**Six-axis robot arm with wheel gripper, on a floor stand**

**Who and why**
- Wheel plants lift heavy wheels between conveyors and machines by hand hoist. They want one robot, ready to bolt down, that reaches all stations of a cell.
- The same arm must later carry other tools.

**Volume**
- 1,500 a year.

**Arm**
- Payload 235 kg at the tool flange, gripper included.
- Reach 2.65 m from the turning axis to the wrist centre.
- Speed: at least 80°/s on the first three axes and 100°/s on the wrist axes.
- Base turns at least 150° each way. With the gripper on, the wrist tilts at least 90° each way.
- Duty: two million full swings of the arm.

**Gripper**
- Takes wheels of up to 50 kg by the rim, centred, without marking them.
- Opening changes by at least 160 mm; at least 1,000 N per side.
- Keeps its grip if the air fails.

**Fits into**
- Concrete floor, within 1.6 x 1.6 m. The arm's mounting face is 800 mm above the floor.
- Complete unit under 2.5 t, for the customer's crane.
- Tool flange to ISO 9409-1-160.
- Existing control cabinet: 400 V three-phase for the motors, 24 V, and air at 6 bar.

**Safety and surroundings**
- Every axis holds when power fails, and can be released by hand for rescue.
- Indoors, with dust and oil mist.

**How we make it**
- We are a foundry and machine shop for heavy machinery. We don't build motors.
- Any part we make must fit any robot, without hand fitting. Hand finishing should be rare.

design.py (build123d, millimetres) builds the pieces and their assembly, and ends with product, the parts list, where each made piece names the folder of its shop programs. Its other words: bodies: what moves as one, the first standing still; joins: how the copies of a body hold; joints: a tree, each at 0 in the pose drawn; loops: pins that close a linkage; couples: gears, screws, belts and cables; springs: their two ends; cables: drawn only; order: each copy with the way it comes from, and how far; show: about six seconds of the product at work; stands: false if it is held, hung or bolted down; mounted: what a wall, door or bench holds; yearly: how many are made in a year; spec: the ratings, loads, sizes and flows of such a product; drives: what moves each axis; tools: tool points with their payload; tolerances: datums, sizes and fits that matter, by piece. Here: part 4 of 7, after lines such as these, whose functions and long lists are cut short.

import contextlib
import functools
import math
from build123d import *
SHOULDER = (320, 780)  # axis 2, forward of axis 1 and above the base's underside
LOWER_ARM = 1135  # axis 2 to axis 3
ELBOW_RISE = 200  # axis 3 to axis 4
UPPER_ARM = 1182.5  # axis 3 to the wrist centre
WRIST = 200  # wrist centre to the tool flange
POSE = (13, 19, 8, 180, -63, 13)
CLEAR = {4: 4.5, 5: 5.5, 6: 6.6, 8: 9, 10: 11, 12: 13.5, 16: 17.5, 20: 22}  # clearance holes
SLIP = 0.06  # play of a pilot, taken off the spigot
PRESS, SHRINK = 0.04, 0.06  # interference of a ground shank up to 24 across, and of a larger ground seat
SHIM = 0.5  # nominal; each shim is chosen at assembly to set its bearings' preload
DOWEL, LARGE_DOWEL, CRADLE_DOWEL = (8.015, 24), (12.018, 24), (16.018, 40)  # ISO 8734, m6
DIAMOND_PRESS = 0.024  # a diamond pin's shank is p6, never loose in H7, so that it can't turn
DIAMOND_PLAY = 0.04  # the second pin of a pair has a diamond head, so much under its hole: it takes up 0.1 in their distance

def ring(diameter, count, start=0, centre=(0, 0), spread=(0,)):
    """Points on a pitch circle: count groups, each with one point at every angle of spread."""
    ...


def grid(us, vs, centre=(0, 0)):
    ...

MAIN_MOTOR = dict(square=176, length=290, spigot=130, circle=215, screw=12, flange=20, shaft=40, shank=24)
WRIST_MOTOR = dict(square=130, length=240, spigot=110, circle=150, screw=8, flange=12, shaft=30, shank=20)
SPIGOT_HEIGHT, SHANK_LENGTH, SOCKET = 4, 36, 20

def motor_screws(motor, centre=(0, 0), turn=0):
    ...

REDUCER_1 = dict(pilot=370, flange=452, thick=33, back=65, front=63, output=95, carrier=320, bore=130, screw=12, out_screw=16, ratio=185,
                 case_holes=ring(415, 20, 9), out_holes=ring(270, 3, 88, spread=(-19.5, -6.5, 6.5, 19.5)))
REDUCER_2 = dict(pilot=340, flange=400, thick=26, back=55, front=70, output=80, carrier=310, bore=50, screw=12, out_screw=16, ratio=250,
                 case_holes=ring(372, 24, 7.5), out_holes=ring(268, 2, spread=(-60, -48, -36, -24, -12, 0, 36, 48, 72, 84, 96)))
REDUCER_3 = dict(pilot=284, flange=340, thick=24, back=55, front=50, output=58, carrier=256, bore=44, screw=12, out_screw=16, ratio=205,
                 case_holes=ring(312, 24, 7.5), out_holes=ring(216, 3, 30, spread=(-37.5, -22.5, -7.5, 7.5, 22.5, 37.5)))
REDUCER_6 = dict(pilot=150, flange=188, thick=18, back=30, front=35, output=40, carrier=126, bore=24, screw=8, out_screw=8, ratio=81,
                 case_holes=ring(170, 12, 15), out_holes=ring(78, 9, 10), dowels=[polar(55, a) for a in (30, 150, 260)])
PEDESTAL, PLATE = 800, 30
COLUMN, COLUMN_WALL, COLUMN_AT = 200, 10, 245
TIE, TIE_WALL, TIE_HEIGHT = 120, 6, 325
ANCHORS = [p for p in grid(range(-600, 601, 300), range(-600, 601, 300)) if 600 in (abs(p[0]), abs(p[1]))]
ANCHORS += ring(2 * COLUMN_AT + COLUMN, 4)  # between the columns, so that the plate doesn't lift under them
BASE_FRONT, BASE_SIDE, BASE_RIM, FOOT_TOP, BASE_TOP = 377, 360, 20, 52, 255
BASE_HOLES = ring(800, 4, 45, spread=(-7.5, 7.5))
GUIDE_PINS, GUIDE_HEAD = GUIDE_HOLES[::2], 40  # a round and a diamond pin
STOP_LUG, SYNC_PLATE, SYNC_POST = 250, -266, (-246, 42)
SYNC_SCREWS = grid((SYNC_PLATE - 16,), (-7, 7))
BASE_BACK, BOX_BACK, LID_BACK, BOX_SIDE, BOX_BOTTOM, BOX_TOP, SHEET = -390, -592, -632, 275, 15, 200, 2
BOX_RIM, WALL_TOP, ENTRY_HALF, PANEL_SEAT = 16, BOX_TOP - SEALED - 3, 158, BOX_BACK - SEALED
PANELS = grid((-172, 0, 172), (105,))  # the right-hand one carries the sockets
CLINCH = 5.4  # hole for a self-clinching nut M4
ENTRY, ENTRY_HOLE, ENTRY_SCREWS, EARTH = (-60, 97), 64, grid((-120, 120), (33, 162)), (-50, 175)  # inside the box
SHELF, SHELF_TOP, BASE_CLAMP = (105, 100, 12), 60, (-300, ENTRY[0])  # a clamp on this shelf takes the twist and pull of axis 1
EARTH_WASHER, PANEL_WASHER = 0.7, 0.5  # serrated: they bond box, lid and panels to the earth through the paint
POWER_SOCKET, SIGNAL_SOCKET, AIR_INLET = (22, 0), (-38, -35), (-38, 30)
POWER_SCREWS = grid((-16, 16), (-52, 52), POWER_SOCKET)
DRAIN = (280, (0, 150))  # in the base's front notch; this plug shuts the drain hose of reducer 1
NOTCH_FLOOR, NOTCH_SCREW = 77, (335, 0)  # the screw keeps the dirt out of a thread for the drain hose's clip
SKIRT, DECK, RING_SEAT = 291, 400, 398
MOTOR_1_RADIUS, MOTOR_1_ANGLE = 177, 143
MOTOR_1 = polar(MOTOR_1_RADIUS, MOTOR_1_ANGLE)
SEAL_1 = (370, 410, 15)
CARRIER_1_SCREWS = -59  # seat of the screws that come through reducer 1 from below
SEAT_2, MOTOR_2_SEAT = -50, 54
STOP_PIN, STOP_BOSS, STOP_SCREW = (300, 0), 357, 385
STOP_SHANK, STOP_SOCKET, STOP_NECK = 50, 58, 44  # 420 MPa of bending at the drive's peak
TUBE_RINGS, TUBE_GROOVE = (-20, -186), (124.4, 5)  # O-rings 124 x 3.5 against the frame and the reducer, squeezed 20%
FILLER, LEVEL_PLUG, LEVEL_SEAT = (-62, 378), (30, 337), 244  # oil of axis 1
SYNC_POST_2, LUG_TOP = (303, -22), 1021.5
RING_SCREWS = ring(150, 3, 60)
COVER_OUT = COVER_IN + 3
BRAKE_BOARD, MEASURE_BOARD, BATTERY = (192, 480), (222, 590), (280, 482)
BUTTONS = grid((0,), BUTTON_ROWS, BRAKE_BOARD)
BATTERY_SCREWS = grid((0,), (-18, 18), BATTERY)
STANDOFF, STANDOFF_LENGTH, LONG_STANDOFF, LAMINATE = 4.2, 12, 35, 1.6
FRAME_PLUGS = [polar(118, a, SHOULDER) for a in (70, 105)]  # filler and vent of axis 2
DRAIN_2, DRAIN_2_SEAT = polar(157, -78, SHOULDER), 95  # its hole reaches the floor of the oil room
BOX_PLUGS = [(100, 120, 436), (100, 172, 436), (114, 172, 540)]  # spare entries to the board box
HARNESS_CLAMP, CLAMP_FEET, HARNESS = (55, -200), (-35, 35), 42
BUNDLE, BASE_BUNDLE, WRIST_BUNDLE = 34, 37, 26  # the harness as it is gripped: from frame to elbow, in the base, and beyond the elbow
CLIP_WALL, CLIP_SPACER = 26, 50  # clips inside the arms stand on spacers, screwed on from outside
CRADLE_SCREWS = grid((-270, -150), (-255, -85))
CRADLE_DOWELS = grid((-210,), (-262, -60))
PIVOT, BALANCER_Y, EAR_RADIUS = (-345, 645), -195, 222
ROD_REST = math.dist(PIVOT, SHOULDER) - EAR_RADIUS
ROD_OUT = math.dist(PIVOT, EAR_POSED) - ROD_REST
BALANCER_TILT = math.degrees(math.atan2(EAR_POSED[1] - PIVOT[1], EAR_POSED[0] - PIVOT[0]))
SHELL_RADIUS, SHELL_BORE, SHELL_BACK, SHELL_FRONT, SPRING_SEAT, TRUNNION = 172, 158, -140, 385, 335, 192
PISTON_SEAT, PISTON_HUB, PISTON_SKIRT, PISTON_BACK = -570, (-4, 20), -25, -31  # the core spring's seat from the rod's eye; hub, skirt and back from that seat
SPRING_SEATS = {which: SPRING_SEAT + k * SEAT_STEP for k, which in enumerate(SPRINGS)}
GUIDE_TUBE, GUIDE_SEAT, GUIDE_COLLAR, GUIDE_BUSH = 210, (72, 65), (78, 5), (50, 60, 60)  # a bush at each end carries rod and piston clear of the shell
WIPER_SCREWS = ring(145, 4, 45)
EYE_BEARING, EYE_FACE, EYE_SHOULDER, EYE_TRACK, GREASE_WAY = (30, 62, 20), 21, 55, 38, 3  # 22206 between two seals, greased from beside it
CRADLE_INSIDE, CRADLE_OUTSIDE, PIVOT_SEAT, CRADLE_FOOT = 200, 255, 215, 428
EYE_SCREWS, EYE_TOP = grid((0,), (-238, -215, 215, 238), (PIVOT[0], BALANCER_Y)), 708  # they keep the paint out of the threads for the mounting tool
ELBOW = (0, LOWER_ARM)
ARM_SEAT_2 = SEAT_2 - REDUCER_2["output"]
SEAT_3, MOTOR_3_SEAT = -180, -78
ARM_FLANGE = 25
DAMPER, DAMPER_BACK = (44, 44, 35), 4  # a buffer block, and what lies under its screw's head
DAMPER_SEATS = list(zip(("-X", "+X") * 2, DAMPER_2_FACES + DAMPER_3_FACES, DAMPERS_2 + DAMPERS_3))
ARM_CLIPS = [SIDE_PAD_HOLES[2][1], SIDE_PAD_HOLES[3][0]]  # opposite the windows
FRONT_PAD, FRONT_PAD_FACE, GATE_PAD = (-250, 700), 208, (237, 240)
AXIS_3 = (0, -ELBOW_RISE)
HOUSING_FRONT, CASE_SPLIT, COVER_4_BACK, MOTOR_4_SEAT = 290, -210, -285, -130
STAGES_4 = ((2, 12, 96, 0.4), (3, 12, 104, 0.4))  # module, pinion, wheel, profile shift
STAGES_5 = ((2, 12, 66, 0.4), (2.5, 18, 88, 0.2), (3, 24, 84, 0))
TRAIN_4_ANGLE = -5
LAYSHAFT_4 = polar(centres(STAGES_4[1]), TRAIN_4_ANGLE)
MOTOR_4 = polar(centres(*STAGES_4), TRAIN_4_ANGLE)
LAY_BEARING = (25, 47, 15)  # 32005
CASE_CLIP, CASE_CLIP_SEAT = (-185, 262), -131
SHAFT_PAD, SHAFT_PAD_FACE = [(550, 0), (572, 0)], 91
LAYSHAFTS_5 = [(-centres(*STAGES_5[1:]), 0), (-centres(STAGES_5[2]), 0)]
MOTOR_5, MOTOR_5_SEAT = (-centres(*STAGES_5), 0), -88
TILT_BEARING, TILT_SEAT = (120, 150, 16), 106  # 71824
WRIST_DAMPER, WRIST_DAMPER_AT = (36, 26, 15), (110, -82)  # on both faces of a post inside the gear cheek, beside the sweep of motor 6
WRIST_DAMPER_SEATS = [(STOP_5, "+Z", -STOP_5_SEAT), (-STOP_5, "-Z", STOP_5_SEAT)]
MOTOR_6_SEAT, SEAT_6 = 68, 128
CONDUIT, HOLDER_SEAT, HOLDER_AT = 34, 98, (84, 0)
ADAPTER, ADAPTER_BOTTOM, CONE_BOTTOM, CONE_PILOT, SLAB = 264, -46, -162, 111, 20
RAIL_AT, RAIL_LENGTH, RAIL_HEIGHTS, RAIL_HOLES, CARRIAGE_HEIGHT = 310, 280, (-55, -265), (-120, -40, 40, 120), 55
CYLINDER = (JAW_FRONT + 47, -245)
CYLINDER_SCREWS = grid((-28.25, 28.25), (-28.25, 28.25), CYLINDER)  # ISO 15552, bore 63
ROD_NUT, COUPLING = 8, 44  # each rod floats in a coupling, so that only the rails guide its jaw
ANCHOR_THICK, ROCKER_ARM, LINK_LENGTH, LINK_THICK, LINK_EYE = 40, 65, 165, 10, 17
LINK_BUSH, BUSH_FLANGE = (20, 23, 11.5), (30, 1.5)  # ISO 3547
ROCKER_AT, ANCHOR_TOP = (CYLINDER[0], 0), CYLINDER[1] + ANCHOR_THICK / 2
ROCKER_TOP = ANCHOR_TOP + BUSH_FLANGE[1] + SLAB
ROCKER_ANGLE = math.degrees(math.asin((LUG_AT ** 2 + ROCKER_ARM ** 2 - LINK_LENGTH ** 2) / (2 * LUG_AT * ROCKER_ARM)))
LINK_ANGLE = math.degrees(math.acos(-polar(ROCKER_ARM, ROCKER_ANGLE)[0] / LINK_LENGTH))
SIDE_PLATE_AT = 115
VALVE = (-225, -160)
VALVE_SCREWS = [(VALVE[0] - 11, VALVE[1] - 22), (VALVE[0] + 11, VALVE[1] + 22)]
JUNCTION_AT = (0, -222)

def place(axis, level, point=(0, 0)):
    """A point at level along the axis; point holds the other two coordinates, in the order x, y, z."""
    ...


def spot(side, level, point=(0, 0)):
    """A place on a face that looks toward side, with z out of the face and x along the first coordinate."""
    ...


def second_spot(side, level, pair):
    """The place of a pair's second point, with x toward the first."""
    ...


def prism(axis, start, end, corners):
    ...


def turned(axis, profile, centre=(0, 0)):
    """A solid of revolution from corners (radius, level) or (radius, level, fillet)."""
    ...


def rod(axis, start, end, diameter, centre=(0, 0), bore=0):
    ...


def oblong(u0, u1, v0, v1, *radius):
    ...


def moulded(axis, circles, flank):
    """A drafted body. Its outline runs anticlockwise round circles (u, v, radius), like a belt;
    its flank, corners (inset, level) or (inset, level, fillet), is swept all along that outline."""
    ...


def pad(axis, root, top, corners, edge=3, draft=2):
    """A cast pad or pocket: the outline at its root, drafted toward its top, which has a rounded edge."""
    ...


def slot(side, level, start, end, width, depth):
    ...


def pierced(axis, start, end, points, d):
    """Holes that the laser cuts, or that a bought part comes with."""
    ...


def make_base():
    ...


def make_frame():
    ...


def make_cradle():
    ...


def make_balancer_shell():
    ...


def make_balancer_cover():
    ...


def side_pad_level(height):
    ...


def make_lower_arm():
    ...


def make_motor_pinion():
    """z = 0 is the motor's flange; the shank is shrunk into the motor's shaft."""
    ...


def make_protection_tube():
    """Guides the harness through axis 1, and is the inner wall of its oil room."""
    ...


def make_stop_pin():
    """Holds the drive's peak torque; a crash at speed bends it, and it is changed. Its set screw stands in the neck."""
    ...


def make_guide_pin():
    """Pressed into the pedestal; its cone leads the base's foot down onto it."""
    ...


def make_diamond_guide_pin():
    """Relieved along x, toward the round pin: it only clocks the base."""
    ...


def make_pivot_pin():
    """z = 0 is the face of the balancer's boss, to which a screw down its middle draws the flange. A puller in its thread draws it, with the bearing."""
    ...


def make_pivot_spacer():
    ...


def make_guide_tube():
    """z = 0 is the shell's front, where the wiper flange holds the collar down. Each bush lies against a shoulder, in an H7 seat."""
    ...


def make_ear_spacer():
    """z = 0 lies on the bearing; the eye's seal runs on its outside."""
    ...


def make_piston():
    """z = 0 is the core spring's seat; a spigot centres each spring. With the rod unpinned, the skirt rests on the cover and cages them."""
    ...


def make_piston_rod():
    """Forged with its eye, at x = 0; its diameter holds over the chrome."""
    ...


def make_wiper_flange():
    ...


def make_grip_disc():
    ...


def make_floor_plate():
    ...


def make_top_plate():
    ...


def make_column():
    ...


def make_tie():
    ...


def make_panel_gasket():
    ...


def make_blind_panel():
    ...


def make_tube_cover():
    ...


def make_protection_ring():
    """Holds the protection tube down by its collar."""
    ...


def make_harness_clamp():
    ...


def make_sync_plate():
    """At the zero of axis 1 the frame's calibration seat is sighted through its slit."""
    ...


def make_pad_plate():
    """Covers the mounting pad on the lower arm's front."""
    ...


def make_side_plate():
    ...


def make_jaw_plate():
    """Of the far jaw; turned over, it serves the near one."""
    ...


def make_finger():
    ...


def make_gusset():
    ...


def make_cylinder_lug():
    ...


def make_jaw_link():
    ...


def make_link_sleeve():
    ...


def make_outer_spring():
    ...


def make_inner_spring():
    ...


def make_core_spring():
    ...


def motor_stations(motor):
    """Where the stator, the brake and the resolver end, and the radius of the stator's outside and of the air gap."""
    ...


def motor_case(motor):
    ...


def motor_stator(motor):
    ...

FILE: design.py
def motor_rotor(motor):
    end, brake_end, resolver_end, _, gap = motor_stations(motor)
    shaft, shank, floor = motor["shaft"] / 2, motor["shank"] / 2, SPIGOT_HEIGHT - SHANK_LENGTH
    return turned("Z", [(0, floor), (shank, floor), (shank, SPIGOT_HEIGHT - 1), (shank + 0.8, SPIGOT_HEIGHT), (shaft, SPIGOT_HEIGHT), (shaft, -24.1), (shaft + 3, -24.1), (shaft + 3, -44), (gap, -44), (gap, end + 16), (shaft + 3, end + 16), (shaft + 3, end - 3.9),
                        (shaft, end - 3.9), (shaft, brake_end + 1), (8, brake_end + 1), (8, resolver_end), (0, resolver_end)])


def motor_bearing(motor):
    return rod("Z", 0, 16, 2 * motor["shaft"], bore=motor["shaft"] + SLIP)

def motor_brake(motor):
    end, brake_end, _, outside, _ = motor_stations(motor)
    return rod("Z", brake_end, end - 20, 2 * outside - 16, bore=motor["shaft"] + 1)


def motor_resolver(motor):
    _, brake_end, resolver_end, _, _ = motor_stations(motor)
    return rod("Z", resolver_end, brake_end, 52, bore=17)


# ======== Bought: cycloidal reducers. z = 0 is the seat of the case's flange, the output looks to +z; pins, lobes and teeth are simplified ========
def reducer_layout(reducer):
    """The middle of the discs, their thickness, the cranks' circle radius and diameter, and the level and radius of the planet wheels."""
    middle, disc = (reducer["front"] - reducer["back"]) // 2, (reducer["front"] + reducer["back"]) // 7
    if reducer is REDUCER_1:  # hollow: the pinion drives one planet wheel from outside, and that drives the centre wheel
        return middle, disc, 116, 36, (72, 90), 42
    radius = round(reducer["carrier"] * (0.21 if reducer is REDUCER_6 else 0.25))
    return middle, disc, radius, round(radius * 0.45), (-reducer["back"] - 3 - round(radius * 0.2), -reducer["back"] - 2), round(radius * 0.72)


def reducer_cranks(reducer):
    return ring(2 * reducer_layout(reducer)[2], 3, MOTOR_1_ANGLE if reducer is REDUCER_1 else 90)


def reducer_case(reducer):
    middle, disc, *_ = reducer_layout(reducer)
    pilot, inner, back, front = (reducer["pilot"] - SLIP) / 2, reducer["carrier"] / 2, -reducer["back"], reducer["front"]
    with BuildPart() as case:
        add(turned("Z", [(inner + 4, back), (pilot - 1, back), (pilot, back + 1), (pilot, 0), (reducer["flange"] / 2, 0), (reducer["flange"] / 2, reducer["thick"]), (pilot, reducer["thick"]), (pilot, front - 1), (pilot - 0.5, front),
                         (inner + 4, front), (inner + 4, middle + disc + 1), (inner - 4, middle + disc + 1), (inner - 4, middle - disc - 1), (inner + 4, middle - disc - 1)]))
        pierced("Z", 0, reducer["thick"], reducer["case_holes"], CLEAR[reducer["screw"]])
    return case.part


def reducer_bearing(reducer):
    """One of the two angular main bearings."""
    return rod("Z", 0, reducer_layout(reducer)[1], reducer["carrier"] + 8, bore=reducer["carrier"] - 20 + SLIP)


def reducer_carrier(reducer):
    middle, disc, radius, crank, *_ = reducer_layout(reducer)
    outer, bore, back, top = (reducer["carrier"] - SLIP) / 2, reducer["bore"] / 2, -reducer["back"], reducer["output"]
    with BuildPart() as carrier:
        for s, end in ((-1, back), (1, top)):
            inside, shoulder = middle + s * (disc + 0.5), middle + s * (2 * disc + 1.05)
            add(turned("Z", [(bore, inside), (outer - 10, inside), (outer - 10, shoulder), (outer, shoulder), (outer, end - s), (outer - 1, end), (bore, end)]))
        add([post.moved(Pos(0, 0, middle)) for post in reducer_posts(reducer, 0)])
        pierced("Z", back, middle + 2 * disc, reducer_cranks(reducer), crank)
        if reducer is REDUCER_1:  # screwed through from below, with pockets for the wheels
            pierced("Z", back, top, reducer_cranks(reducer), crank)
            pierced("Z", 68, top, reducer_cranks(reducer), 90)
            pierced("Z", 68, top, [MOTOR_1], 50)
            pierced("Z", 68, top, [(0, 0)], 152)
            pierced("Z", back, top, reducer["out_holes"], CLEAR[16])
            pierced("Z", back, CARRIER_1_SCREWS, reducer["out_holes"], 26)
        else:
            pierced("Z", top - out_thread(reducer), top, reducer["out_holes"], reducer["out_screw"])
        if "dowels" in reducer:
            pierced("Z", top - 13, top, reducer["dowels"], 8)
    return carrier.part


def out_thread(reducer):
    return 13 if reducer is REDUCER_6 else 28


def reducer_posts(reducer, play):
    """The three posts that join the carrier's halves through the discs."""
    _, disc, radius, crank, *_ = reducer_layout(reducer)
    if reducer is REDUCER_1:
        return [moulded("Z", [(*reducer["out_holes"][4 * k + i], 12 + play) for i in range(4)], [(0, -disc - 1), (0, disc + 1)]) for k in range(3)]
    return [rod("Z", -disc - 1, disc + 1, crank + 2 * play, (-1.3 * u, -1.3 * v)) for u, v in reducer_cranks(reducer)]


def reducer_disc(reducer):
    _, disc, _, crank, *_ = reducer_layout(reducer)
    with BuildPart() as cycloid:
        add(rod("Z", 0, disc, reducer["carrier"] - 9, bore=reducer["bore"] + 4))
        add(reducer_posts(reducer, 2), mode=Mode.SUBTRACT)
        pierced("Z", 0, disc, reducer_cranks(reducer), crank)
    return cycloid.part


def reducer_crank(reducer):
    """A crankshaft with its planet wheel."""
    middle, disc, _, crank, (low, high), planet = reducer_layout(reducer)
    return rod("Z", min(low, -reducer["back"]), max(high, middle + 2 * disc), crank) + rod("Z", low, high, 2 * planet)


def reducer_input(reducer, motor, reach):
    """The input pinion, from the flange of its motor; reach is the distance from there to the reducer's z = 0."""
    _, _, radius, _, levels, planet = reducer_layout(reducer)
    pinion = (MOTOR_1_RADIUS - radius if reducer is REDUCER_1 else radius) - planet - 0.3
    start, end = sorted(abs(reach + z) for z in levels)
    shank, floor = motor["shank"] / 2, SPIGOT_HEIGHT - SHANK_LENGTH
    return turned("Z", [(0, floor), (shank + PRESS / 2, floor), (shank + PRESS / 2, start - 1), (pinion, start - 1), (pinion, end), (0, end)])


# ======== Bought: standard parts ========
SOCKET_KEYS = {3: 2.5, 4: 3, 5: 4, 6: 5, 8: 6, 10: 8, 12: 10, 16: 14}
CAP_HEADS = {3: 5.5, 4: 7, 5: 8.5, 6: 10, 8: 13, 10: 16, 12: 18, 16: 24}


def hexagon(start, end, flats):
    return prism("Z", start, end, ring(flats / math.cos(math.radians(30)), 6))


@functools.cache
def cap_screw(d, length):
    """ISO 4762."""
    head = CAP_HEADS[d] / 2
    with BuildPart() as screw:
        add(turned("Z", [(0, -length), (d / 2 - 0.6, -length), (d / 2, 0.6 - length), (d / 2, 0), (head, 0), (head, 0.9 * d), (head - 0.1 * d, d), (0, d)]))
        add(hexagon(0.45 * d, d, SOCKET_KEYS[d]), mode=Mode.SUBTRACT)
    return screw.part


def hex_bolt(d, length, flats, head):
    return hexagon(0, head, flats) + rod("Z", -length, 0, d)


def nut(d, flats, height):
    return hexagon(0, height, flats) - rod("Z", 0, height, d)


def sleeve(bore, outside, width):
    return rod("Z", 0, width, outside, bore=bore)


def flanged_bush():
    """z = 0 is the back of its flange."""
    bore, outside, length = LINK_BUSH
    return sleeve(bore, outside + PRESS, length) + sleeve(bore, *BUSH_FLANGE)


def dowel(d, length):
    return turned("Z", [(0, -length / 2), (d / 2 - 0.4, -length / 2), (d / 2, 1 - length / 2), (d / 2, length / 2 - 1), (d / 2 - 0.4, length / 2), (0, length / 2)])


def diamond_pin(d, length):
    """A shank of p6 below z = 0; beyond an undercut, a head of e8 that is relieved along x and bears on two lands"""
    shank, head, neck = round(d) + DIAMOND_PRESS, round(d) - DIAMOND_PLAY, 1
    land, waist = head / 4, 0.75 * head
    with BuildPart() as pin:
        with BuildSketch(Plane.XY.offset(neck)):
            Polygon((waist / 2, 0), (land / 2, head / 2), (-land / 2, head / 2), (-waist / 2, 0), (-land / 2, -head / 2), (land / 2, -head / 2), align=None)
        extrude(amount=length / 2)
        add(dowel(head, length), mode=Mode.INTERSECT)
        add([rod("Z", 0, neck, head - neck), dowel(shank, length).split(Plane.XY, Keep.BOTTOM)])
    return pin.part


def parallel_key(width, height, length):
    """DIN 6885 A, along z, its underside on x = 0."""
    return slot("+X", height, (0, (width - length) / 2), (0, (length - width) / 2), width, height)


def screw_plug(d, collar, length, key):
    return rod("Z", -length, 0, d) + rod("Z", 0, 4, collar) - hexagon(-3, 4, key)


def bearing_ring(size, outer, taper=0):
    """One ring of a bearing with its share of the rolling elements; the outer ring's back lies on z = 0."""
    bore, outside, width = size
    middle = (bore + outside) / 4
    seat, race, edge = (outside / 2, middle + 0.03, outside / 2 - 0.14 * (outside - bore)) if outer else (bore / 2, middle - 0.03, bore / 2 + 0.14 * (outside - bore))
    return turned("Z", [(seat, 0), (edge, 0), (edge, 1.5), (race - taper, 1.5), (race + taper, width - 1.5), (edge, width - 1.5), (edge, width), (seat, width)])


def shaft_seal(bore, outside, width):
    """DIN 3760, open toward the oil at +z."""
    r, h = bore / 2, (outside - bore) / 2
    section = [(0.95, 0), (1, 0.1), (1, 1), (0.75, 1), (0.75, 0.3), (0.35, 0.3), (0.35, 0.9), (0.2, 0.9), (0, 0.75), (0, 0.65), (0.15, 0.3), (0.15, 0)]
    return turned("Z", [(r + a * h, b * width) for a, b in section])


def o_ring(bore, cord):
    with BuildPart() as seal:
        Torus((bore + cord) / 2, cord / 2)
    return seal.part


def end_cap(d, width):
    """A rubber-coated cap that shuts a bore, open toward -z."""
    return rod("Z", 0, width, d) - rod("Z", 0, width - 2, d - 6)


def cable_entry(hole, wall, lines):
    """A split rubber grommet that seals and grips each line (diameter, u, v) in a hole of its own; z = 0 is the face of the wall."""
    rim = hole / 2
    with BuildPart() as grommet:
        add(turned("Z", [(0, -wall - 3), (rim - 1, -wall - 3), (rim + 2, -wall), (rim, -wall), (rim, 0), (rim + 5, 0), (rim + 5, 3), (rim, 4), (0, 4)]))
        for d, u, v in lines:
            pierced("Z", -wall - 3, 4, [(u, -v)], d)
    return grommet.part


RING_TERMINAL_HOLE = 6.4  # hole in the ring
RING_TERMINAL_B = 12  # ring's outer diameter
RING_TERMINAL_T = 1  # ring thickness
RING_TERMINAL_F = 13  # from the stud's axis to the sleeve
RING_TERMINAL_H = 13.5  # sleeve length
RING_TERMINAL_BARREL = 5.6  # barrel's outer diameter; its bore is BARREL - 2 T
RING_TERMINAL_BARRELL = 6.2  # barrel length
RING_TERMINAL_SLEEVE = 6.7  # sleeve diameter before crimping


def make_ring_terminal_terminal():
    with BuildPart() as terminal:
        with BuildSketch():
            Circle(RING_TERMINAL_B / 2)
            with Locations((RING_TERMINAL_F / 2 - 0.1, 0)):
                Rectangle(RING_TERMINAL_F - 0.2, 0.85 * RING_TERMINAL_BARREL)  # the neck, which runs into the barrel
            Circle(RING_TERMINAL_HOLE / 2, mode=Mode.SUBTRACT)
        extrude(amount=RING_TERMINAL_T)
        with BuildSketch(Plane.YZ.offset(RING_TERMINAL_F - 0.8)):
            with Locations((0, RING_TERMINAL_BARREL / 2)):
                Circle(RING_TERMINAL_BARREL / 2)
                Circle(RING_TERMINAL_BARREL / 2 - RING_TERMINAL_T, mode=Mode.SUBTRACT)
        extrude(amount=RING_TERMINAL_BARRELL)
    return terminal.part


def make_ring_terminal_sleeve():
    with BuildPart() as sleeve:
        with BuildSketch(Plane.YZ.offset(RING_TERMINAL_F)):
            with Locations((0, RING_TERMINAL_BARREL / 2)):
                Circle(RING_TERMINAL_SLEEVE / 2)
                Circle(RING_TERMINAL_BARREL / 2 + 0.03, mode=Mode.SUBTRACT)
        extrude(amount=RING_TERMINAL_H)
        fillet(sleeve.edges().filter_by(GeomType.CIRCLE).group_by(Axis.X)[-1].sort_by(SortBy.RADIUS)[-1], 0.2)
    return sleeve.part


def clinch_nut():
    return turned("Z", [(2, -0.9), (CLINCH / 2, -0.9), (CLINCH / 2, 0), (3.95, 0), (3.95, 2), (2, 2)])


def bore_circlip(bore, groove, thickness):
    return sleeve(bore, groove, thickness) - prism("Z", 0, thickness, oblong(0, groove, -3 * thickness, 3 * thickness))


def shaft_nut():
    """KMFE 22: its set screw locks it on the thread; the screw is drawn radial"""
    with BuildPart() as lock:
        add(turned("Z", [(55, 0), (66.5, 0), (72.5, 4), (72.5, 21.5), (55, 21.5)]))
        with PolarLocations(72.5, 4, 45):
            Box(10, 12, 50, mode=Mode.SUBTRACT)
        pierced("X", 50, 75, [(0, 12)], 8)
    return lock.part


def set_screw(d, length):
    return rod("Z", -length, 0, d) - hexagon(-0.6 * d, 0, d / 2)


GREASE_NIPPLE_D = 6  # thread, major diameter
GREASE_NIPPLE_DEEP = 5.5  # length of the thread
GREASE_NIPPLE_AF = 7  # hexagon, across flats
GREASE_NIPPLE_BODY = 3  # height of the hexagon
GREASE_NIPPLE_ANGLE = 0  # the head's lean from the thread's axis
GREASE_NIPPLE_Z = 3  # height at which the head's axis leaves the thread's
GREASE_NIPPLE_OUT = 0  # along the head's axis to its foot
GREASE_NIPPLE_HEAD = 6.5  # diameter of the head's bead, which the coupler grips


def make_grease_nipple_nipple():
    lean = math.radians(GREASE_NIPPLE_ANGLE)
    along = (math.sin(lean), 0, math.cos(lean))
    with BuildPart() as nipple:
        Cylinder(GREASE_NIPPLE_D / 2, GREASE_NIPPLE_DEEP, align=(Align.CENTER, Align.CENTER, Align.MAX))
        chamfer(nipple.edges().group_by(Axis.Z)[0], 0.6)
        with BuildSketch():
            RegularPolygon(GREASE_NIPPLE_AF / 2, 6, major_radius=False, rotation=30)  # a flat faces +x
        extrude(amount=GREASE_NIPPLE_BODY)
        with BuildSketch(Plane(origin=(0, 0, GREASE_NIPPLE_Z), x_dir=(along[2], 0, -along[0]), z_dir=(0, -1, 0))):  # half the head
            f = GREASE_NIPPLE_OUT
            Polygon((0, 0), (3, 0), (3, f), (2.45, f + 1.4), (2.45, f + 2.8), (GREASE_NIPPLE_HEAD / 2, f + 3.8), (GREASE_NIPPLE_HEAD / 2, f + 4.9), (1.6, f + 7.5), (0, f + 7.5), align=None)
        revolve(axis=Axis((0, 0, GREASE_NIPPLE_Z), along))
        with Locations(Plane(origin=(0, 0, GREASE_NIPPLE_Z), x_dir=(along[2], 0, -along[0]), z_dir=along).offset(GREASE_NIPPLE_OUT + 7.5)):
            Cylinder(1, 1, mode=Mode.SUBTRACT)
            with Locations((0, 0, -0.9)):
                Sphere(0.9)  # the ball that closes it
        with Locations((0, 0, -GREASE_NIPPLE_DEEP)):
            Cylinder(1.25, GREASE_NIPPLE_DEEP + GREASE_NIPPLE_Z, align=(Align.CENTER, Align.CENTER, Align.MIN), mode=Mode.SUBTRACT)
    return nipple.part


def clamp_liner(bundle):
    """Split rubber, which the harness clamp squeezes round the bundle; its lips cover the clamp's edges."""
    half = HARNESS / 2
    with BuildPart() as liner:
        add(prism("Y", -12, 12, [(-half, 0), (half, 0), (half, HARNESS + 1, 3), (-half, HARNESS + 1, 3)]))
        add([prism("Y", y, y + 3, oblong(-half - 2 * SHEET, half + 2 * SHEET, 0, HARNESS + 2 * SHEET)) for y in (-15, 12)])
        pierced("Y", -15, 15, [(0, half)], bundle)
    return liner.part


def clip_middle(bundle):
    """From a clip's screw, and from its seat, to the middle of its loop."""
    return bundle / 2 + 10, bundle / 2 + 3


def clip_band(bundle):
    """DIN 3016; its screw stands on the origin, and the bundle runs along y."""
    reach, loop = clip_middle(bundle)
    with BuildPart() as band:
        add([rod("Y", -10, 10, 2 * loop, (reach, loop)), prism("Z", 0, 2, [(-7, -10, 5), (reach, -10), (reach, 10), (-7, 10, 5)])])
        pierced("Y", -10, 10, [(reach, loop)], 2 * loop - 2)
        pierced("Z", 0, 2, [(0, 0)], 8.4)
    return band.part


def clip_rubber(bundle):
    return rod("Y", -10, 10, bundle + 4, clip_middle(bundle), bundle)


def clip_spacer():
    with BuildPart() as spacer:
        add(hexagon(0, CLIP_SPACER, 13).rotate(Axis.Z, 30))
        for z in (0, CLIP_SPACER - 16):
            pierced("Z", z, z + 16, [(0, 0)], 8)
    return spacer.part


PANEL_PUSH_BUTTON_BARREL = 12  # barrel thread, major diameter
PANEL_PUSH_BUTTON_HEAD = 14  # head diameter
PANEL_PUSH_BUTTON_HEAD_H = 1.5  # head height
PANEL_PUSH_BUTTON_BUTTON = 9  # button diameter
PANEL_PUSH_BUTTON_RAISE = 0.3  # how far the button stands above the head
PANEL_PUSH_BUTTON_TRAVEL = 1.5  # button travel
PANEL_PUSH_BUTTON_THREAD_L = 12  # threaded length behind the panel's front
PANEL_PUSH_BUTTON_DEPTH = 18  # depth behind the panel's front, without the tabs
PANEL_PUSH_BUTTON_TABS = [[-2.5, 0], [2.5, 0]]  # tabs' places, x and y
PANEL_PUSH_BUTTON_TAB_L = 5  # tab length
PANEL_PUSH_BUTTON_NUT = 14  # nut across flats
PANEL_PUSH_BUTTON_PANEL = 2  # panel thickness for which the nut is drawn
PANEL_PUSH_BUTTON_RING = []  # diameter of the light ring, on lit sizes


def make_panel_push_button_body():
    with BuildPart() as body:
        with Locations((0, 0, PANEL_PUSH_BUTTON_HEAD_H / 2)):
            Cylinder(PANEL_PUSH_BUTTON_HEAD / 2, PANEL_PUSH_BUTTON_HEAD_H)
        chamfer(body.edges().sort_by(Axis.Z)[-1], 0.8)
        with Locations((0, 0, -PANEL_PUSH_BUTTON_THREAD_L / 2)):
            Cylinder(PANEL_PUSH_BUTTON_BARREL / 2, PANEL_PUSH_BUTTON_THREAD_L)
        with Locations((0, 0, -PANEL_PUSH_BUTTON_DEPTH / 2)):
            Cylinder(PANEL_PUSH_BUTTON_BARREL / 2 - 1, PANEL_PUSH_BUTTON_DEPTH)  # plastic switch block
        with Locations(*[(x, y, -PANEL_PUSH_BUTTON_DEPTH - PANEL_PUSH_BUTTON_TAB_L / 2) for x, y in PANEL_PUSH_BUTTON_TABS]):
            Box(0.5, 2.2 if PANEL_PUSH_BUTTON_BARREL < 14 else 2.8, PANEL_PUSH_BUTTON_TAB_L)
        with Locations(*[Location((x, y, -PANEL_PUSH_BUTTON_DEPTH - PANEL_PUSH_BUTTON_TAB_L + 2), (0, 90, 0)) for x, y in PANEL_PUSH_BUTTON_TABS]):
            Cylinder(0.6, 1, mode=Mode.SUBTRACT)
        for ring in PANEL_PUSH_BUTTON_RING:  # light ring round the button
            with Locations((0, 0, PANEL_PUSH_BUTTON_HEAD_H)):
                Cylinder(ring / 2, 0.5, mode=Mode.SUBTRACT)
        with Locations((0, 0, PANEL_PUSH_BUTTON_HEAD_H - 2.6 - PANEL_PUSH_BUTTON_TRAVEL)):
            Cylinder(PANEL_PUSH_BUTTON_BUTTON / 2 + 0.1, 9, align=(Align.CENTER, Align.CENTER, Align.MIN), mode=Mode.SUBTRACT)
    return body.part


def make_panel_push_button_button():
    with BuildPart() as button:
        with Locations((0, 0, PANEL_PUSH_BUTTON_HEAD_H - 2.5)):
            Cylinder(PANEL_PUSH_BUTTON_BUTTON / 2, 2.5 + PANEL_PUSH_BUTTON_RAISE, align=(Align.CENTER, Align.CENTER, Align.MIN))
        fillet(button.edges().sort_by(Axis.Z)[-1], 0.25)
    return button.part


def make_panel_push_button_nut():
    with BuildPart() as nut:
        with BuildSketch(Plane.XY.offset(-PANEL_PUSH_BUTTON_PANEL)):
            RegularPolygon(PANEL_PUSH_BUTTON_NUT / 2, 6, major_radius=False)
            Circle(PANEL_PUSH_BUTTON_BARREL / 2 + 0.04, mode=Mode.SUBTRACT)
        extrude(amount=-3)
    return nut.part


def buffer_block(length, width, height, screw):
    """Its screw lies in a well, clear of what strikes it."""
    with BuildPart() as block:
        add(pad("Z", 0, height, oblong(-length / 2, length / 2, -width / 2, width / 2, 7), 2, 5))
        pierced("Z", 0, height, [(0, 0)], CLEAR[screw])
        pierced("Z", DAMPER_BACK, height, [(0, 0)], CAP_HEADS[screw] + 1)
    return block.part


def power_socket():
    """Bulkhead housing, size 16B, with a 32-pole insert; z = 0 is the panel."""
    with BuildPart() as socket:
        add([prism("Z", 0, 4, oblong(-22, 22, -58, 58, 4)), prism("Z", 4, 28, oblong(-21, 21, -46, 46, 6)), prism("Z", -14, 0, oblong(-17, 17, -42, 42, 2))])
        add([rod("X", -27, 27, 7, (v, 15)) for v in (-32, 32)])  # pins for the latches
        add(prism("Z", 20, 28, oblong(-17, 17, -42, 42, 3)), mode=Mode.SUBTRACT)
        pierced("Z", 10, 20, grid((-9, 9), range(-24, 25, 6)) + grid((-3, 3), [7.5 * k for k in range(-3, 4)]), 2.6)
        pierced("Z", 0, 4, [(u - POWER_SOCKET[0], v) for u, v in POWER_SCREWS], CLEAR[4])
    return socket.part


def bulkhead(nose, bore):
    """A round socket or air coupling, M20 x 1.5 through the panel."""
    return rod("Z", -14, 0, 20) + hexagon(0, 5, 26) + rod("Z", 5, 24, nose) - rod("Z", 12, 24, bore)


def battery_pack():
    with BuildPart() as pack:
        add(prism("Z", -40, 0, oblong(-19, 19, -27, 27, 6)))
        pierced("Z", -8, 0, [(x - BATTERY[0], z - BATTERY[1]) for x, z in BATTERY_SCREWS], 4)
    return pack.part


RAIL_SECTION = [(17, 0), (17, 9), (12.5, 13), (12.5, 18), (17, 22), (17, 26), (13, 29)]  # size 35


def profile_rail():
    with BuildPart() as rail:
        add(prism("X", -RAIL_LENGTH / 2, RAIL_LENGTH / 2, RAIL_SECTION + [(-u, v) for u, v in RAIL_SECTION[::-1]]))
        pierced("Z", 0, 29, grid(RAIL_HOLES, (0,)), CLEAR[8])
        pierced("Z", 17, 29, grid(RAIL_HOLES, (0,)), 14)
    return rail.part


def rail_carriage():
    track = [(u + 0.05, v + 0.05 * (v > 25)) for u, v in RAIL_SECTION]
    with BuildPart() as carriage:
        add([prism("X", -40, 40, oblong(-35, 35, 7.5, CARRIAGE_HEIGHT)), prism("X", -56, 56, oblong(-34, 34, 8, CARRIAGE_HEIGHT - 3, 4))])
        add(prism("X", -56, 56, track + [(-u, v) for u, v in track[::-1]]), mode=Mode.SUBTRACT)
        add(rod("X", 56, 66, 7, (0, 44)))  # grease nipple
        pierced("Z", CARRIAGE_HEIGHT - 12, CARRIAGE_HEIGHT, grid((-25, 25), (-25, 25)), 8)
    return carriage.part


def cylinder_body():
    """ISO 15552, 63 x 100; z = 0 is its front face, and the ports look to +x."""
    posts = [(x - CYLINDER[0], z - CYLINDER[1]) for x, z in CYLINDER_SCREWS]
    with BuildPart() as body:
        add([prism("Z", z, z + 40, oblong(-37.5, 37.5, -37.5, 37.5, 8)) for z in (-221, -40)])
        add([prism("Z", -181, -40, oblong(-35, 35, -35, 35, 12)), rod("Z", -225, 27, 45)])
        add([rod("Z", -181, -41, 63), rod("Z", -41, 27, 20.1)], mode=Mode.SUBTRACT)
        add([rod("X", 37, 54, 18, (0, z)) for z in (-201, -20)])  # push-in flow controls
        pierced("Z", -16, 0, posts, 8)
        pierced("Z", -221, -205, posts, 8)
    return body.part


def cylinder_rod():
    """Drawn in; the design moves it out by the stroke."""
    return turned("Z", [(0, -181), (31.45, -181), (31.45, -141), (10, -141), (10, 37), (8, 37), (8, 69), (0, 69)])


def floating_coupling():
    """z = 0 is the shoulder of its stud; the ball joint inside is not drawn."""
    with BuildPart() as coupling:
        add([turned("Z", [(0, -25), (8, -25), (8, 0), (20.5, 0, 1), (20.5, 28, 3), (0, 28)]), hexagon(28, COUPLING, 24)])
        pierced("Z", COUPLING - 26, COUPLING, [(0, 0)], 16)
    return coupling.part


def solenoid_valve():
    """5/2 with two coils, along y; z = 0 is its back."""
    with BuildPart() as valve:
        add(prism("Z", 0, 40, oblong(-17, 17, -52, 52, 2)))
        for s in (-1, 1):
            add([prism("Z", 14, 40, oblong(-14, 14, *sorted((s * 52, s * 100)), 3)), prism("Z", 40, 66, oblong(-12, 12, *sorted((s * 66, s * 94)), 3))])
        add([rod("Z", 40, 72, 17, (0, v)) for v in (-38, 0, 38)])  # push-in fittings
        add([rod("X", -30, -17, 14, (v, 14)) for v in (-20, 20)])  # silencers
        add([rod("X", -14, -12, 9, (v, 53)) for v in (-80, 80)])  # a lamp in each plug
        pierced("Z", 0, 40, [(y - VALVE[0], VALVE[1] - z) for y, z in VALVE_SCREWS], CLEAR[4])
    return valve.part


def conduit_holder():
    """Grips the end of the conduit, which lies along x; z = 0 is its back."""
    with BuildPart() as holder:
        add([prism("Z", 0, 5, oblong(-12, 12, -36, 36, 6)), prism("Z", 0, 20, oblong(-12, 12, -18, 18)), rod("X", -16, 16, 46, (0, 28))])
        pierced("X", -16, 16, [(0, 28)], CONDUIT)
        pierced("Z", 0, 5, grid((0,), (-29, 29)), CLEAR[5])
    return holder.part


def junction_box():
    """Takes the end of the conduit, from below; z = 0 is its back, y up."""
    with BuildPart() as box:
        add([prism("Z", 0, 4, oblong(-35, 80, -14, 14, 4)), prism("Z", 0, 52, oblong(34, 118, -46, 36, 6)), rod("Y", -98, -46, 44, (64, 26))])
        pierced("Z", 0, 4, grid((-22.5, 22.5), (0,)), CLEAR[6])
    return box.part


BASE = Pos(0, 0, PEDESTAL) * Rot(0, 0, -90)
FRAME = BASE * Rot(0, 0, POSE[0])
ARM = FRAME * Pos(place("Y", 0, SHOULDER)) * Rot(0, POSE[1], 0)
HOUSING = ARM * Pos(0, 0, LOWER_ARM) * Rot(0, POSE[2], 0) * Pos(0, 0, ELBOW_RISE)
SHAFT = HOUSING * Rot(POSE[3], 0, 0)
FORK = SHAFT * Pos(UPPER_ARM, 0, 0)
TILT = FORK * Rot(0, POSE[4], 0)
TOOL = TILT * Rot(POSE[5], 0, 0)
GRIPPER = TOOL * spot("+X", WRIST) * Rot(0, 180, 0)
BALANCER = FRAME * Pos(place("Y", BALANCER_Y, PIVOT)) * Rot(0, -BALANCER_TILT, 0)
ROD = BALANCER * Pos(ROD_REST + ROD_OUT, 0, 0)
FLOOR = Location()
SOCKETS = BASE * Pos(place("X", PANEL_SEAT, PANELS[0]))
EARTH_AT = BASE * spot("-X", BASE_BACK - 3 - EARTH_WASHER, EARTH) * Rot(0, 0, 180)
BASE_CLAMP_AT = BASE * spot("+Z", SHELF_TOP, BASE_CLAMP) * Rot(0, 0, 90)
JUNCTION = GRIPPER * spot("+Y", SIDE_PLATE_AT + SLAB / 2, JUNCTION_AT) * Rot(0, 0, 180)
BUTTON_AT = [FRAME * spot("+Y", COVER_OUT, p) for p in BUTTONS]
SPACER_AT = [*(ARM * spot("+Y", side_pad_level(p[1]) + CLIP_WALL, p) for p in ARM_CLIPS), SHAFT * spot("-Y", SHAFT_PAD_FACE - CLIP_WALL, SHAFT_PAD[0]) * Rot(0, 0, 90)]
CLIP_AT = [*(at * Pos(0, 0, CLIP_SPACER) for at in SPACER_AT), HOUSING * spot("-Z", CASE_CLIP_SEAT, CASE_CLIP) * Rot(0, 0, -90)]
WRIST_DAMPERS_AT = [FORK * Rot(0, lean, 0) * spot(side, level, WRIST_DAMPER_AT) for lean, side, level in WRIST_DAMPER_SEATS]

MOTOR_AT = {
    1: FRAME * spot("-Z", DECK, MOTOR_1) * Rot(0, 0, -45),
    2: FRAME * spot("-Y", MOTOR_2_SEAT, SHOULDER) * Rot(0, 0, 180),
    3: HOUSING * spot("-Y", MOTOR_3_SEAT, AXIS_3),
    4: HOUSING * spot("-X", MOTOR_4_SEAT, MOTOR_4) * Rot(0, 0, 90),
    5: FORK * spot("-Y", MOTOR_5_SEAT, MOTOR_5) * Rot(0, 0, 180),
    6: TILT * spot("+X", MOTOR_6_SEAT),
}
CASE_AT = {1: BASE * spot("+Z", BASE_TOP), 2: FRAME * spot("-Y", SEAT_2, SHOULDER), 3: HOUSING * spot("-Y", SEAT_3, AXIS_3), 6: TILT * spot("+X", SEAT_6)}
CARRIER_AT = {1: FRAME * spot("+Z", BASE_TOP), 2: ARM * spot("-Y", SEAT_2), 3: ARM * spot("-Y", SEAT_3, ELBOW), 6: TOOL * spot("+X", SEAT_6)}


def mesh_angles(stages, output, toward):
    """How far each pinion is turned, from the motor's on, when the last wheel stands at the angle output."""
    angles = [output]
    for _, pinion, wheel, _ in stages[::-1]:
        angles.insert(0, toward + 180 - (180 - wheel * (toward - angles[0])) / pinion)
    return angles


GEAR_4_AT = [HOUSING * spot("+X", 0, p) * Rot(0, 0, a) for p, a in zip((MOTOR_4, LAYSHAFT_4), mesh_angles(STAGES_4, POSE[3], TRAIN_4_ANGLE))]
GEAR_5_AT = [FORK * spot("+Y", 0, p) * Rot(0, 0, a) for p, a in zip((MOTOR_5, *LAYSHAFTS_5), mesh_angles(STAGES_5, POSE[4], 180))]
JAWS = {"near": -1, "far": 1}
ROCKER = GRIPPER * Pos(*ROCKER_AT, ROCKER_TOP) * Rot(0, 0, ROCKER_ANGLE)
LINK_AT = [ROCKER * Rot(0, 0, a) * Pos(ROCKER_ARM, 0, 0) * Rot(0, 0, LINK_ANGLE - ROCKER_ANGLE) for a in (180, 0)]  # near and far
LINK_ENDS = [at * Pos(x, 0, 0) for at in LINK_AT for x in (0, LINK_LENGTH)]


def main_bearings(reducer):
    middle, disc, *_ = reducer_layout(reducer)
    return [Pos(0, 0, middle - 2 * disc - 1), Pos(0, 0, middle + disc + 1)]


def cycloid_discs(reducer):
    middle, disc, *_ = reducer_layout(reducer)
    return [Pos(0, 0, middle - disc - 0.5), Pos(0, 0, middle + 0.5)]


def motor_bearings(motor):
    return [Pos(0, 0, -24), Pos(0, 0, motor_stations(motor)[0] - 20)]


if __name__ == "__main__":
    oil_plug = screw_plug(20, 25, 12, 10)
    blanking_plug = set_screw(10, 8)
    small_plug = screw_plug(10, 14, 8, 5)
    sync_post = hex_bolt(8, 10, 13, 30)
    dowel_pin, small_diamond_pin = dowel(*DOWEL), diamond_pin(*DOWEL)
    column = make_column()
    tie = make_tie()
    anchor_stud = rod("Z", 0, 78, 16)
    anchor_washer = sleeve(17, 30, 3)
    anchor_nut = nut(16, 24, 14.8)
    reducer_1_disc = reducer_disc(REDUCER_1)
    reducer_1_crank = reducer_crank(REDUCER_1)
    reducer_1_bearing = reducer_bearing(REDUCER_1)
    base_washer = sleeve(25, 44, 4)
    base_bolt = hex_bolt(24, 90, 36, 15)
    tube_o_ring = o_ring(124, 3.5)
    main_motor_case = motor_case(MAIN_MOTOR)
    main_motor_stator = motor_stator(MAIN_MOTOR)
    main_motor_rotor = motor_rotor(MAIN_MOTOR)
    main_motor_brake = motor_brake(MAIN_MOTOR)
    main_motor_resolver = motor_resolver(MAIN_MOTOR)
    main_motor_bearing = motor_bearing(MAIN_MOTOR)
    harness_clamp = make_harness_clamp()
    reducer_2_disc = reducer_disc(REDUCER_2)
    reducer_2_crank = reducer_crank(REDUCER_2)
    reducer_2_bearing = reducer_bearing(REDUCER_2)
    damper = buffer_block(*DAMPER, 8)
    wrist_damper = buffer_block(*WRIST_DAMPER, 6)
    guide_bush = sleeve(GUIDE_BUSH[0], GUIDE_BUSH[1] + PRESS, GUIDE_BUSH[2])
    pivot_pin = make_pivot_pin()
    pivot_spacer = make_pivot_spacer()
    pivot_bearing_outer_ring = bearing_ring((40, 90, 23), True)
    pivot_bearing_inner_ring = bearing_ring((40, 90, 23), False)
    pivot_seal = shaft_seal(55, 80, 8)
    pivot_circlip = bore_circlip(80, 93.5, 3)
    pivot_cap = end_cap(90, 10)
    ear_spacer = make_ear_spacer()
    layshaft_bearing_outer_ring = bearing_ring(LAY_BEARING, True, 1.5)
    layshaft_bearing_inner_ring = bearing_ring(LAY_BEARING, False, 1.5)
    key_8_wide = parallel_key(8, 7, 20)
    layshaft_shim = sleeve(37, 46.9, SHIM)
    wrist_motor_case = motor_case(WRIST_MOTOR)
    wrist_motor_stator = motor_stator(WRIST_MOTOR)
    wrist_motor_rotor = motor_rotor(WRIST_MOTOR)
    wrist_motor_brake = motor_brake(WRIST_MOTOR)
    wrist_motor_resolver = motor_resolver(WRIST_MOTOR)
    wrist_motor_bearing = motor_bearing(WRIST_MOTOR)
    motor_pinion = make_motor_pinion()
    reducer_3_disc = reducer_disc(REDUCER_3)
    reducer_3_crank = reducer_crank(REDUCER_3)
    reducer_3_bearing = reducer_bearing(REDUCER_3)
    tilt_bearing_outer_ring = bearing_ring(TILT_BEARING, True, 1)
    tilt_bearing_inner_ring = bearing_ring(TILT_BEARING, False, 1)
    tilt_seal = shaft_seal(120, 140, 8)
    reducer_6_disc = reducer_disc(REDUCER_6)
    reducer_6_crank = reducer_crank(REDUCER_6)
    reducer_6_bearing = reducer_bearing(REDUCER_6)
    large_diamond_pin = diamond_pin(*LARGE_DOWEL)
    liner = clamp_liner(BUNDLE)
    clip = clip_band(BUNDLE)
    clip_liner = clip_rubber(BUNDLE)
    wrist_clip = clip_band(WRIST_BUNDLE)
    wrist_clip_liner = clip_rubber(WRIST_BUNDLE)
    spacer = clip_spacer()
    button = make_panel_push_button_body()
    button_cap = make_panel_push_button_button()
    button_nut = make_panel_push_button_nut()
    panel_gasket = make_panel_gasket()
    earth_washer = sleeve(6.4, 11, EARTH_WASHER)
    panel_washer = sleeve(4.3, 8, PANEL_WASHER)
    rod_coupling = floating_coupling()
    rod_nut = nut(16, 24, ROD_NUT)
    tube_cover = make_tube_cover()
    clinch_nut_piece = clinch_nut()
    blind_panel = make_blind_panel()

    standoff = sleeve(3, STANDOFF, STANDOFF_LENGTH)
    long_standoff = sleeve(3, STANDOFF, LONG_STANDOFF)
    socket_nut = nut(20, 24, 3)
    side_plate = make_side_plate()
    jaw_plate = make_jaw_plate()
    finger = make_finger()
    gusset = make_gusset()
    cylinder_lug = make_cylinder_lug()
    link = make_jaw_link()
    link_bush = flanged_bush()
    link_sleeve = make_link_sleeve()
    rail = profile_rail()
    carriage = rail_carriage()
    cylinder_body_piece = cylinder_body()
    cylinder_rod_piece = cylinder_rod()
    grip_disc_piece = make_grip_disc()
    disc_washer = sleeve(8.4, 24, 2)
    disc_nut = nut(8, 13, 6.8) + sleeve(8, 12, 9.2)
    assembly = Compound(children=[
        # ---- Pedestal
        FLOOR * make_floor_plate(),  # Floor plate-1
        *[Rot(0, 0, a) * Pos(-COLUMN_AT, -COLUMN_AT, PLATE) * column for a in (0, 90, 180, 270)],  # Column
        *[Rot(0, 0, a) * Pos(COLUMN / 2 - COLUMN_AT, -COLUMN_AT, TIE_HEIGHT) * Rot(0, 90, 0) * tie for a in (0, 90, 180, 270)],  # Tie
        BASE * make_top_plate(),  # Top plate-1
        BASE * Pos(GUIDE_PINS[0]) * make_guide_pin(),  # Guide pin-1
        BASE * second_spot("+Z", 0, GUIDE_PINS) * make_diamond_guide_pin(),  # Diamond guide pin-1
        *[Pos(p) * anchor_stud for p in ANCHORS],  # Anchor stud
        *[Pos(*p, PLATE) * anchor_washer for p in ANCHORS],  # Anchor washer
        *[Pos(*p, PLATE + 3) * anchor_nut for p in ANCHORS],  # Anchor nut
        # ---- Base and axis 1
        BASE * make_base(),  # Base-1
        BASE * make_sync_plate(),  # Sync plate-1
        *[BASE * spot("+Z", STOP_LUG + SHEET, p) * cap_screw(4, 8) for p in SYNC_SCREWS],  # Sync screw
        BASE * spot("+Z", STOP_LUG, SYNC_POST) * sync_post,  # Sync post-1
        BASE * spot("+Z", NOTCH_FLOOR, NOTCH_SCREW) * cap_screw(12, 16),  # Notch screw-1
        CASE_AT[1] * reducer_case(REDUCER_1),  # Reducer 1 case-1
        *[CASE_AT[1] * at * reducer_1_bearing for at in main_bearings(REDUCER_1)],  # Reducer 1 bearing
        CARRIER_AT[1] * reducer_carrier(REDUCER_1),  # Reducer 1 carrier-1
        *[CARRIER_AT[1] * at * reducer_1_disc for at in cycloid_discs(REDUCER_1)],  # Reducer 1 disc
        *[CARRIER_AT[1] * Pos(p) * reducer_1_crank for p in reducer_cranks(REDUCER_1)],  # Reducer 1 crank
        *[CASE_AT[1] * spot("+Z", REDUCER_1["thick"], p) * cap_screw(12, 55) for p in REDUCER_1["case_holes"]],  # Reducer 1 case screw
        FRAME * make_frame(),  # Frame-1
        FRAME * spot("+Z", 302) * shaft_seal(*SEAL_1),  # Axis 1 seal-1
        *[FRAME * spot("-Z", BASE_TOP + CARRIER_1_SCREWS, p) * cap_screw(16, 180) for p in REDUCER_1["out_holes"]],  # Reducer 1 output screw
        *[BASE * Pos(*p, FOOT_TOP) * base_washer for p in BASE_HOLES],  # Base washer
        *[BASE * Pos(*p, FOOT_TOP + 4) * base_bolt for p in BASE_HOLES],  # Base bolt
        *[BASE * spot("+X", DRAIN[0], p) * oil_plug for p in [DRAIN[1]]],  # Oil plug
        *[FRAME * spot("-X", x, p) * oil_plug for x, *p in BOX_PLUGS],  # Oil plug
        FRAME * spot("+Z", RING_SEAT) * make_protection_tube(),  # Protection tube-1
        *[FRAME * spot("+Z", RING_SEAT + z) * tube_o_ring for z in TUBE_RINGS],  # Tube O-ring
        *[FRAME * spot("+Y", LEVEL_SEAT, p) * oil_plug for p in [FILLER]],  # Oil plug
        FRAME * spot("+Y", LEVEL_SEAT, LEVEL_PLUG) * oil_plug,  # Level plug-1
        FRAME * spot("+Z", RING_SEAT) * make_protection_ring(),  # Protection ring-1
        *[FRAME * spot("+Z", RING_SEAT + 10, p) * cap_screw(6, 20) for p in RING_SCREWS],  # Ring screw
        FRAME * spot("+Z", STOP_BOSS, STOP_PIN) * make_stop_pin(),  # Stop pin-1
        FRAME * spot("+X", STOP_PIN[0] + STOP_NECK / 2 + 30, (0, STOP_SCREW)) * set_screw(10, 30),  # Stop pin screw-1
        FRAME * spot("+Z", LUG_TOP, SYNC_POST_2) * sync_post,  # Sync post-2
        MOTOR_AT[1] * main_motor_case,  # Main motor case-1
        MOTOR_AT[1] * main_motor_stator,  # Main motor stator-1
        MOTOR_AT[1] * main_motor_brake,  # Main motor brake-1
        MOTOR_AT[1] * main_motor_resolver,  # Main motor resolver-1
        *[MOTOR_AT[1] * at * main_motor_bearing for at in motor_bearings(MAIN_MOTOR)],  # Main motor bearing
        MOTOR_AT[1] * main_motor_rotor,  # Main motor rotor-1
        MOTOR_AT[1] * reducer_input(REDUCER_1, MAIN_MOTOR, BASE_TOP - DECK),  # Reducer 1 input gear-1
        *[MOTOR_AT[1] * spot("-Z", -MAIN_MOTOR["flange"], p) * cap_screw(12, 35) for p in motor_screws(MAIN_MOTOR)],  # Main motor screw
        FRAME * spot("+Z", DECK, HARNESS_CLAMP) * liner,  # Clamp liner-1
        FRAME * spot("+Z", DECK, HARNESS_CLAMP) * harness_clamp,  # Harness clamp-1
        *[FRAME * spot("+Z", DECK, HARNESS_CLAMP) * spot("+Z", SHEET, p) * cap_screw(6, 12) for p in grid(CLAMP_FEET, (0,))],  # Clamp screw
        # ---- Axis 2 and the lower arm
        CASE_AT[2] * reducer_case(REDUCER_2),  # Reducer 2 case-1
        *[CASE_AT[2] * at * reducer_2_bearing for at in main_bearings(REDUCER_2)],  # Reducer 2 bearing
        CARRIER_AT[2] * reducer_carrier(REDUCER_2),  # Reducer 2 carrier-1
        *[CARRIER_AT[2] * at * reducer_2_disc for at in cycloid_discs(REDUCER_2)],  # Reducer 2 disc
        *[CARRIER_AT[2] * Pos(p) * reducer_2_crank for p in reducer_cranks(REDUCER_2)],  # Reducer 2 crank
        *[CASE_AT[2] * spot("+Z", REDUCER_2["thick"], p) * cap_screw(12, 50) for p in REDUCER_2["case_holes"]],  # Reducer 2 case screw
        *[FRAME * spot("+Y", MOTOR_2_SEAT, p) * oil_plug for p in FRAME_PLUGS],  # Oil plug
        FRAME * spot("+Y", DRAIN_2_SEAT, DRAIN_2) * oil_plug,  # Drain plug-1
        MOTOR_AT[2] * main_motor_case,  # Main motor case-2
        MOTOR_AT[2] * main_motor_stator,  # Main motor stator-2
        MOTOR_AT[2] * main_motor_brake,  # Main motor brake-2
        MOTOR_AT[2] * main_motor_resolver,  # Main motor resolver-2
        *[MOTOR_AT[2] * at * main_motor_bearing for at in motor_bearings(MAIN_MOTOR)],  # Main motor bearing
        MOTOR_AT[2] * main_motor_rotor,  # Main motor rotor-2
        MOTOR_AT[2] * reducer_input(REDUCER_2, MAIN_MOTOR, MOTOR_2_SEAT - SEAT_2),  # Reducer 2 input gear-1
        *[MOTOR_AT[2] * spot("-Z", -MAIN_MOTOR["flange"], p) * cap_screw(12, 35) for p in motor_screws(MAIN_MOTOR)],  # Main motor screw
        ARM * make_lower_arm(),  # Lower arm-1
        *[ARM * spot(*seat) * damper for seat in DAMPER_SEATS],  # Damper
        *[ARM * spot(*seat) * Pos(0, 0, DAMPER_BACK) * cap_screw(8, 16) for seat in DAMPER_SEATS],  # Damper screw
        ARM * spot("+X", FRONT_PAD_FACE, FRONT_PAD) * make_pad_plate(),  # Pad plate-1
        *[ARM * spot("+X", FRONT_PAD_FACE + 3, p) * cap_screw(8, 16) for p in [FRONT_PAD]],  # Pad screw
        *[ARM * spot("-Y", ARM_SEAT_2 - ARM_FLANGE, p) * cap_screw(16, 50) for p in REDUCER_2["out_holes"]],  # Arm screw
        # ---- Balancer
        FRAME * spot("+Z", DECK, CRADLE_DOWELS[0]) * dowel(*CRADLE_DOWEL),  # Cradle dowel-1
        FRAME * second_spot("+Z", DECK, CRADLE_DOWELS) * diamond_pin(*CRADLE_DOWEL),  # Cradle diamond pin-1
        FRAME * make_cradle(),  # Cradle-1
        *[FRAME * spot("+Z", CRADLE_FOOT, p) * cap_screw(16, 55) for p in CRADLE_SCREWS],  # Cradle screw
        *[FRAME * spot("+Z", EYE_TOP, p) * cap_screw(6, 8) for p in EYE_SCREWS],  # Eye screw
        BALANCER * make_balancer_shell(),  # Balancer shell-1
        BALANCER * spot("+X", SHELL_FRONT) * make_guide_tube(),  # Guide tube-1
        *[BALANCER * spot(side, x) * guide_bush for side, x in (("-X", SHELL_FRONT), ("+X", SHELL_FRONT - GUIDE_TUBE))],  # Guide bush
        BALANCER * spot("+X", SHELL_FRONT) * make_wiper_flange(),  # Wiper flange-1
        BALANCER * spot("+X", SHELL_FRONT) * shaft_seal(50, 62, 7),  # Rod wiper-1
        *[BALANCER * spot("+X", SHELL_FRONT + 9, p) * cap_screw(8, 20) for p in WIPER_SCREWS],  # Wiper screw
        ROD * make_piston_rod(),  # Piston rod-1
        ROD * spot("-Y", 10) * bearing_ring(EYE_BEARING, True),  # Eye bearing outer ring-1
        ROD * spot("-Y", 10) * bearing_ring(EYE_BEARING, False),  # Eye bearing inner ring-1
        ROD * spot("-Y", -10) * bore_circlip(52, 65, 2),  # Eye circlip-1
        ROD * spot("+Y", -EYE_FACE) * shaft_seal(EYE_TRACK, EYE_BEARING[1], 7),  # Eye seal-1
        ROD * spot("+Y", EYE_FACE - 7) * shaft_seal(EYE_TRACK, EYE_SHOULDER, 7),  # Eye relief seal-1
        BALANCER * spot("-X", SPRING_SEATS["core"]) * make_core_spring(),  # Core spring-1
        BALANCER * spot("-X", SPRING_SEATS["inner"]) * make_inner_spring(),  # Inner spring-1
        BALANCER * spot("-X", SPRING_SEATS["outer"]) * make_outer_spring(),  # Outer spring-1
        ROD * spot("+X", PISTON_SEAT) * make_piston(),  # Piston-1
        ROD * spot("-X", PISTON_SEAT + PISTON_HUB[0]) * nut(36, 55, 36),  # Piston nut-1
        BALANCER * make_balancer_cover(),  # Balancer cover-1
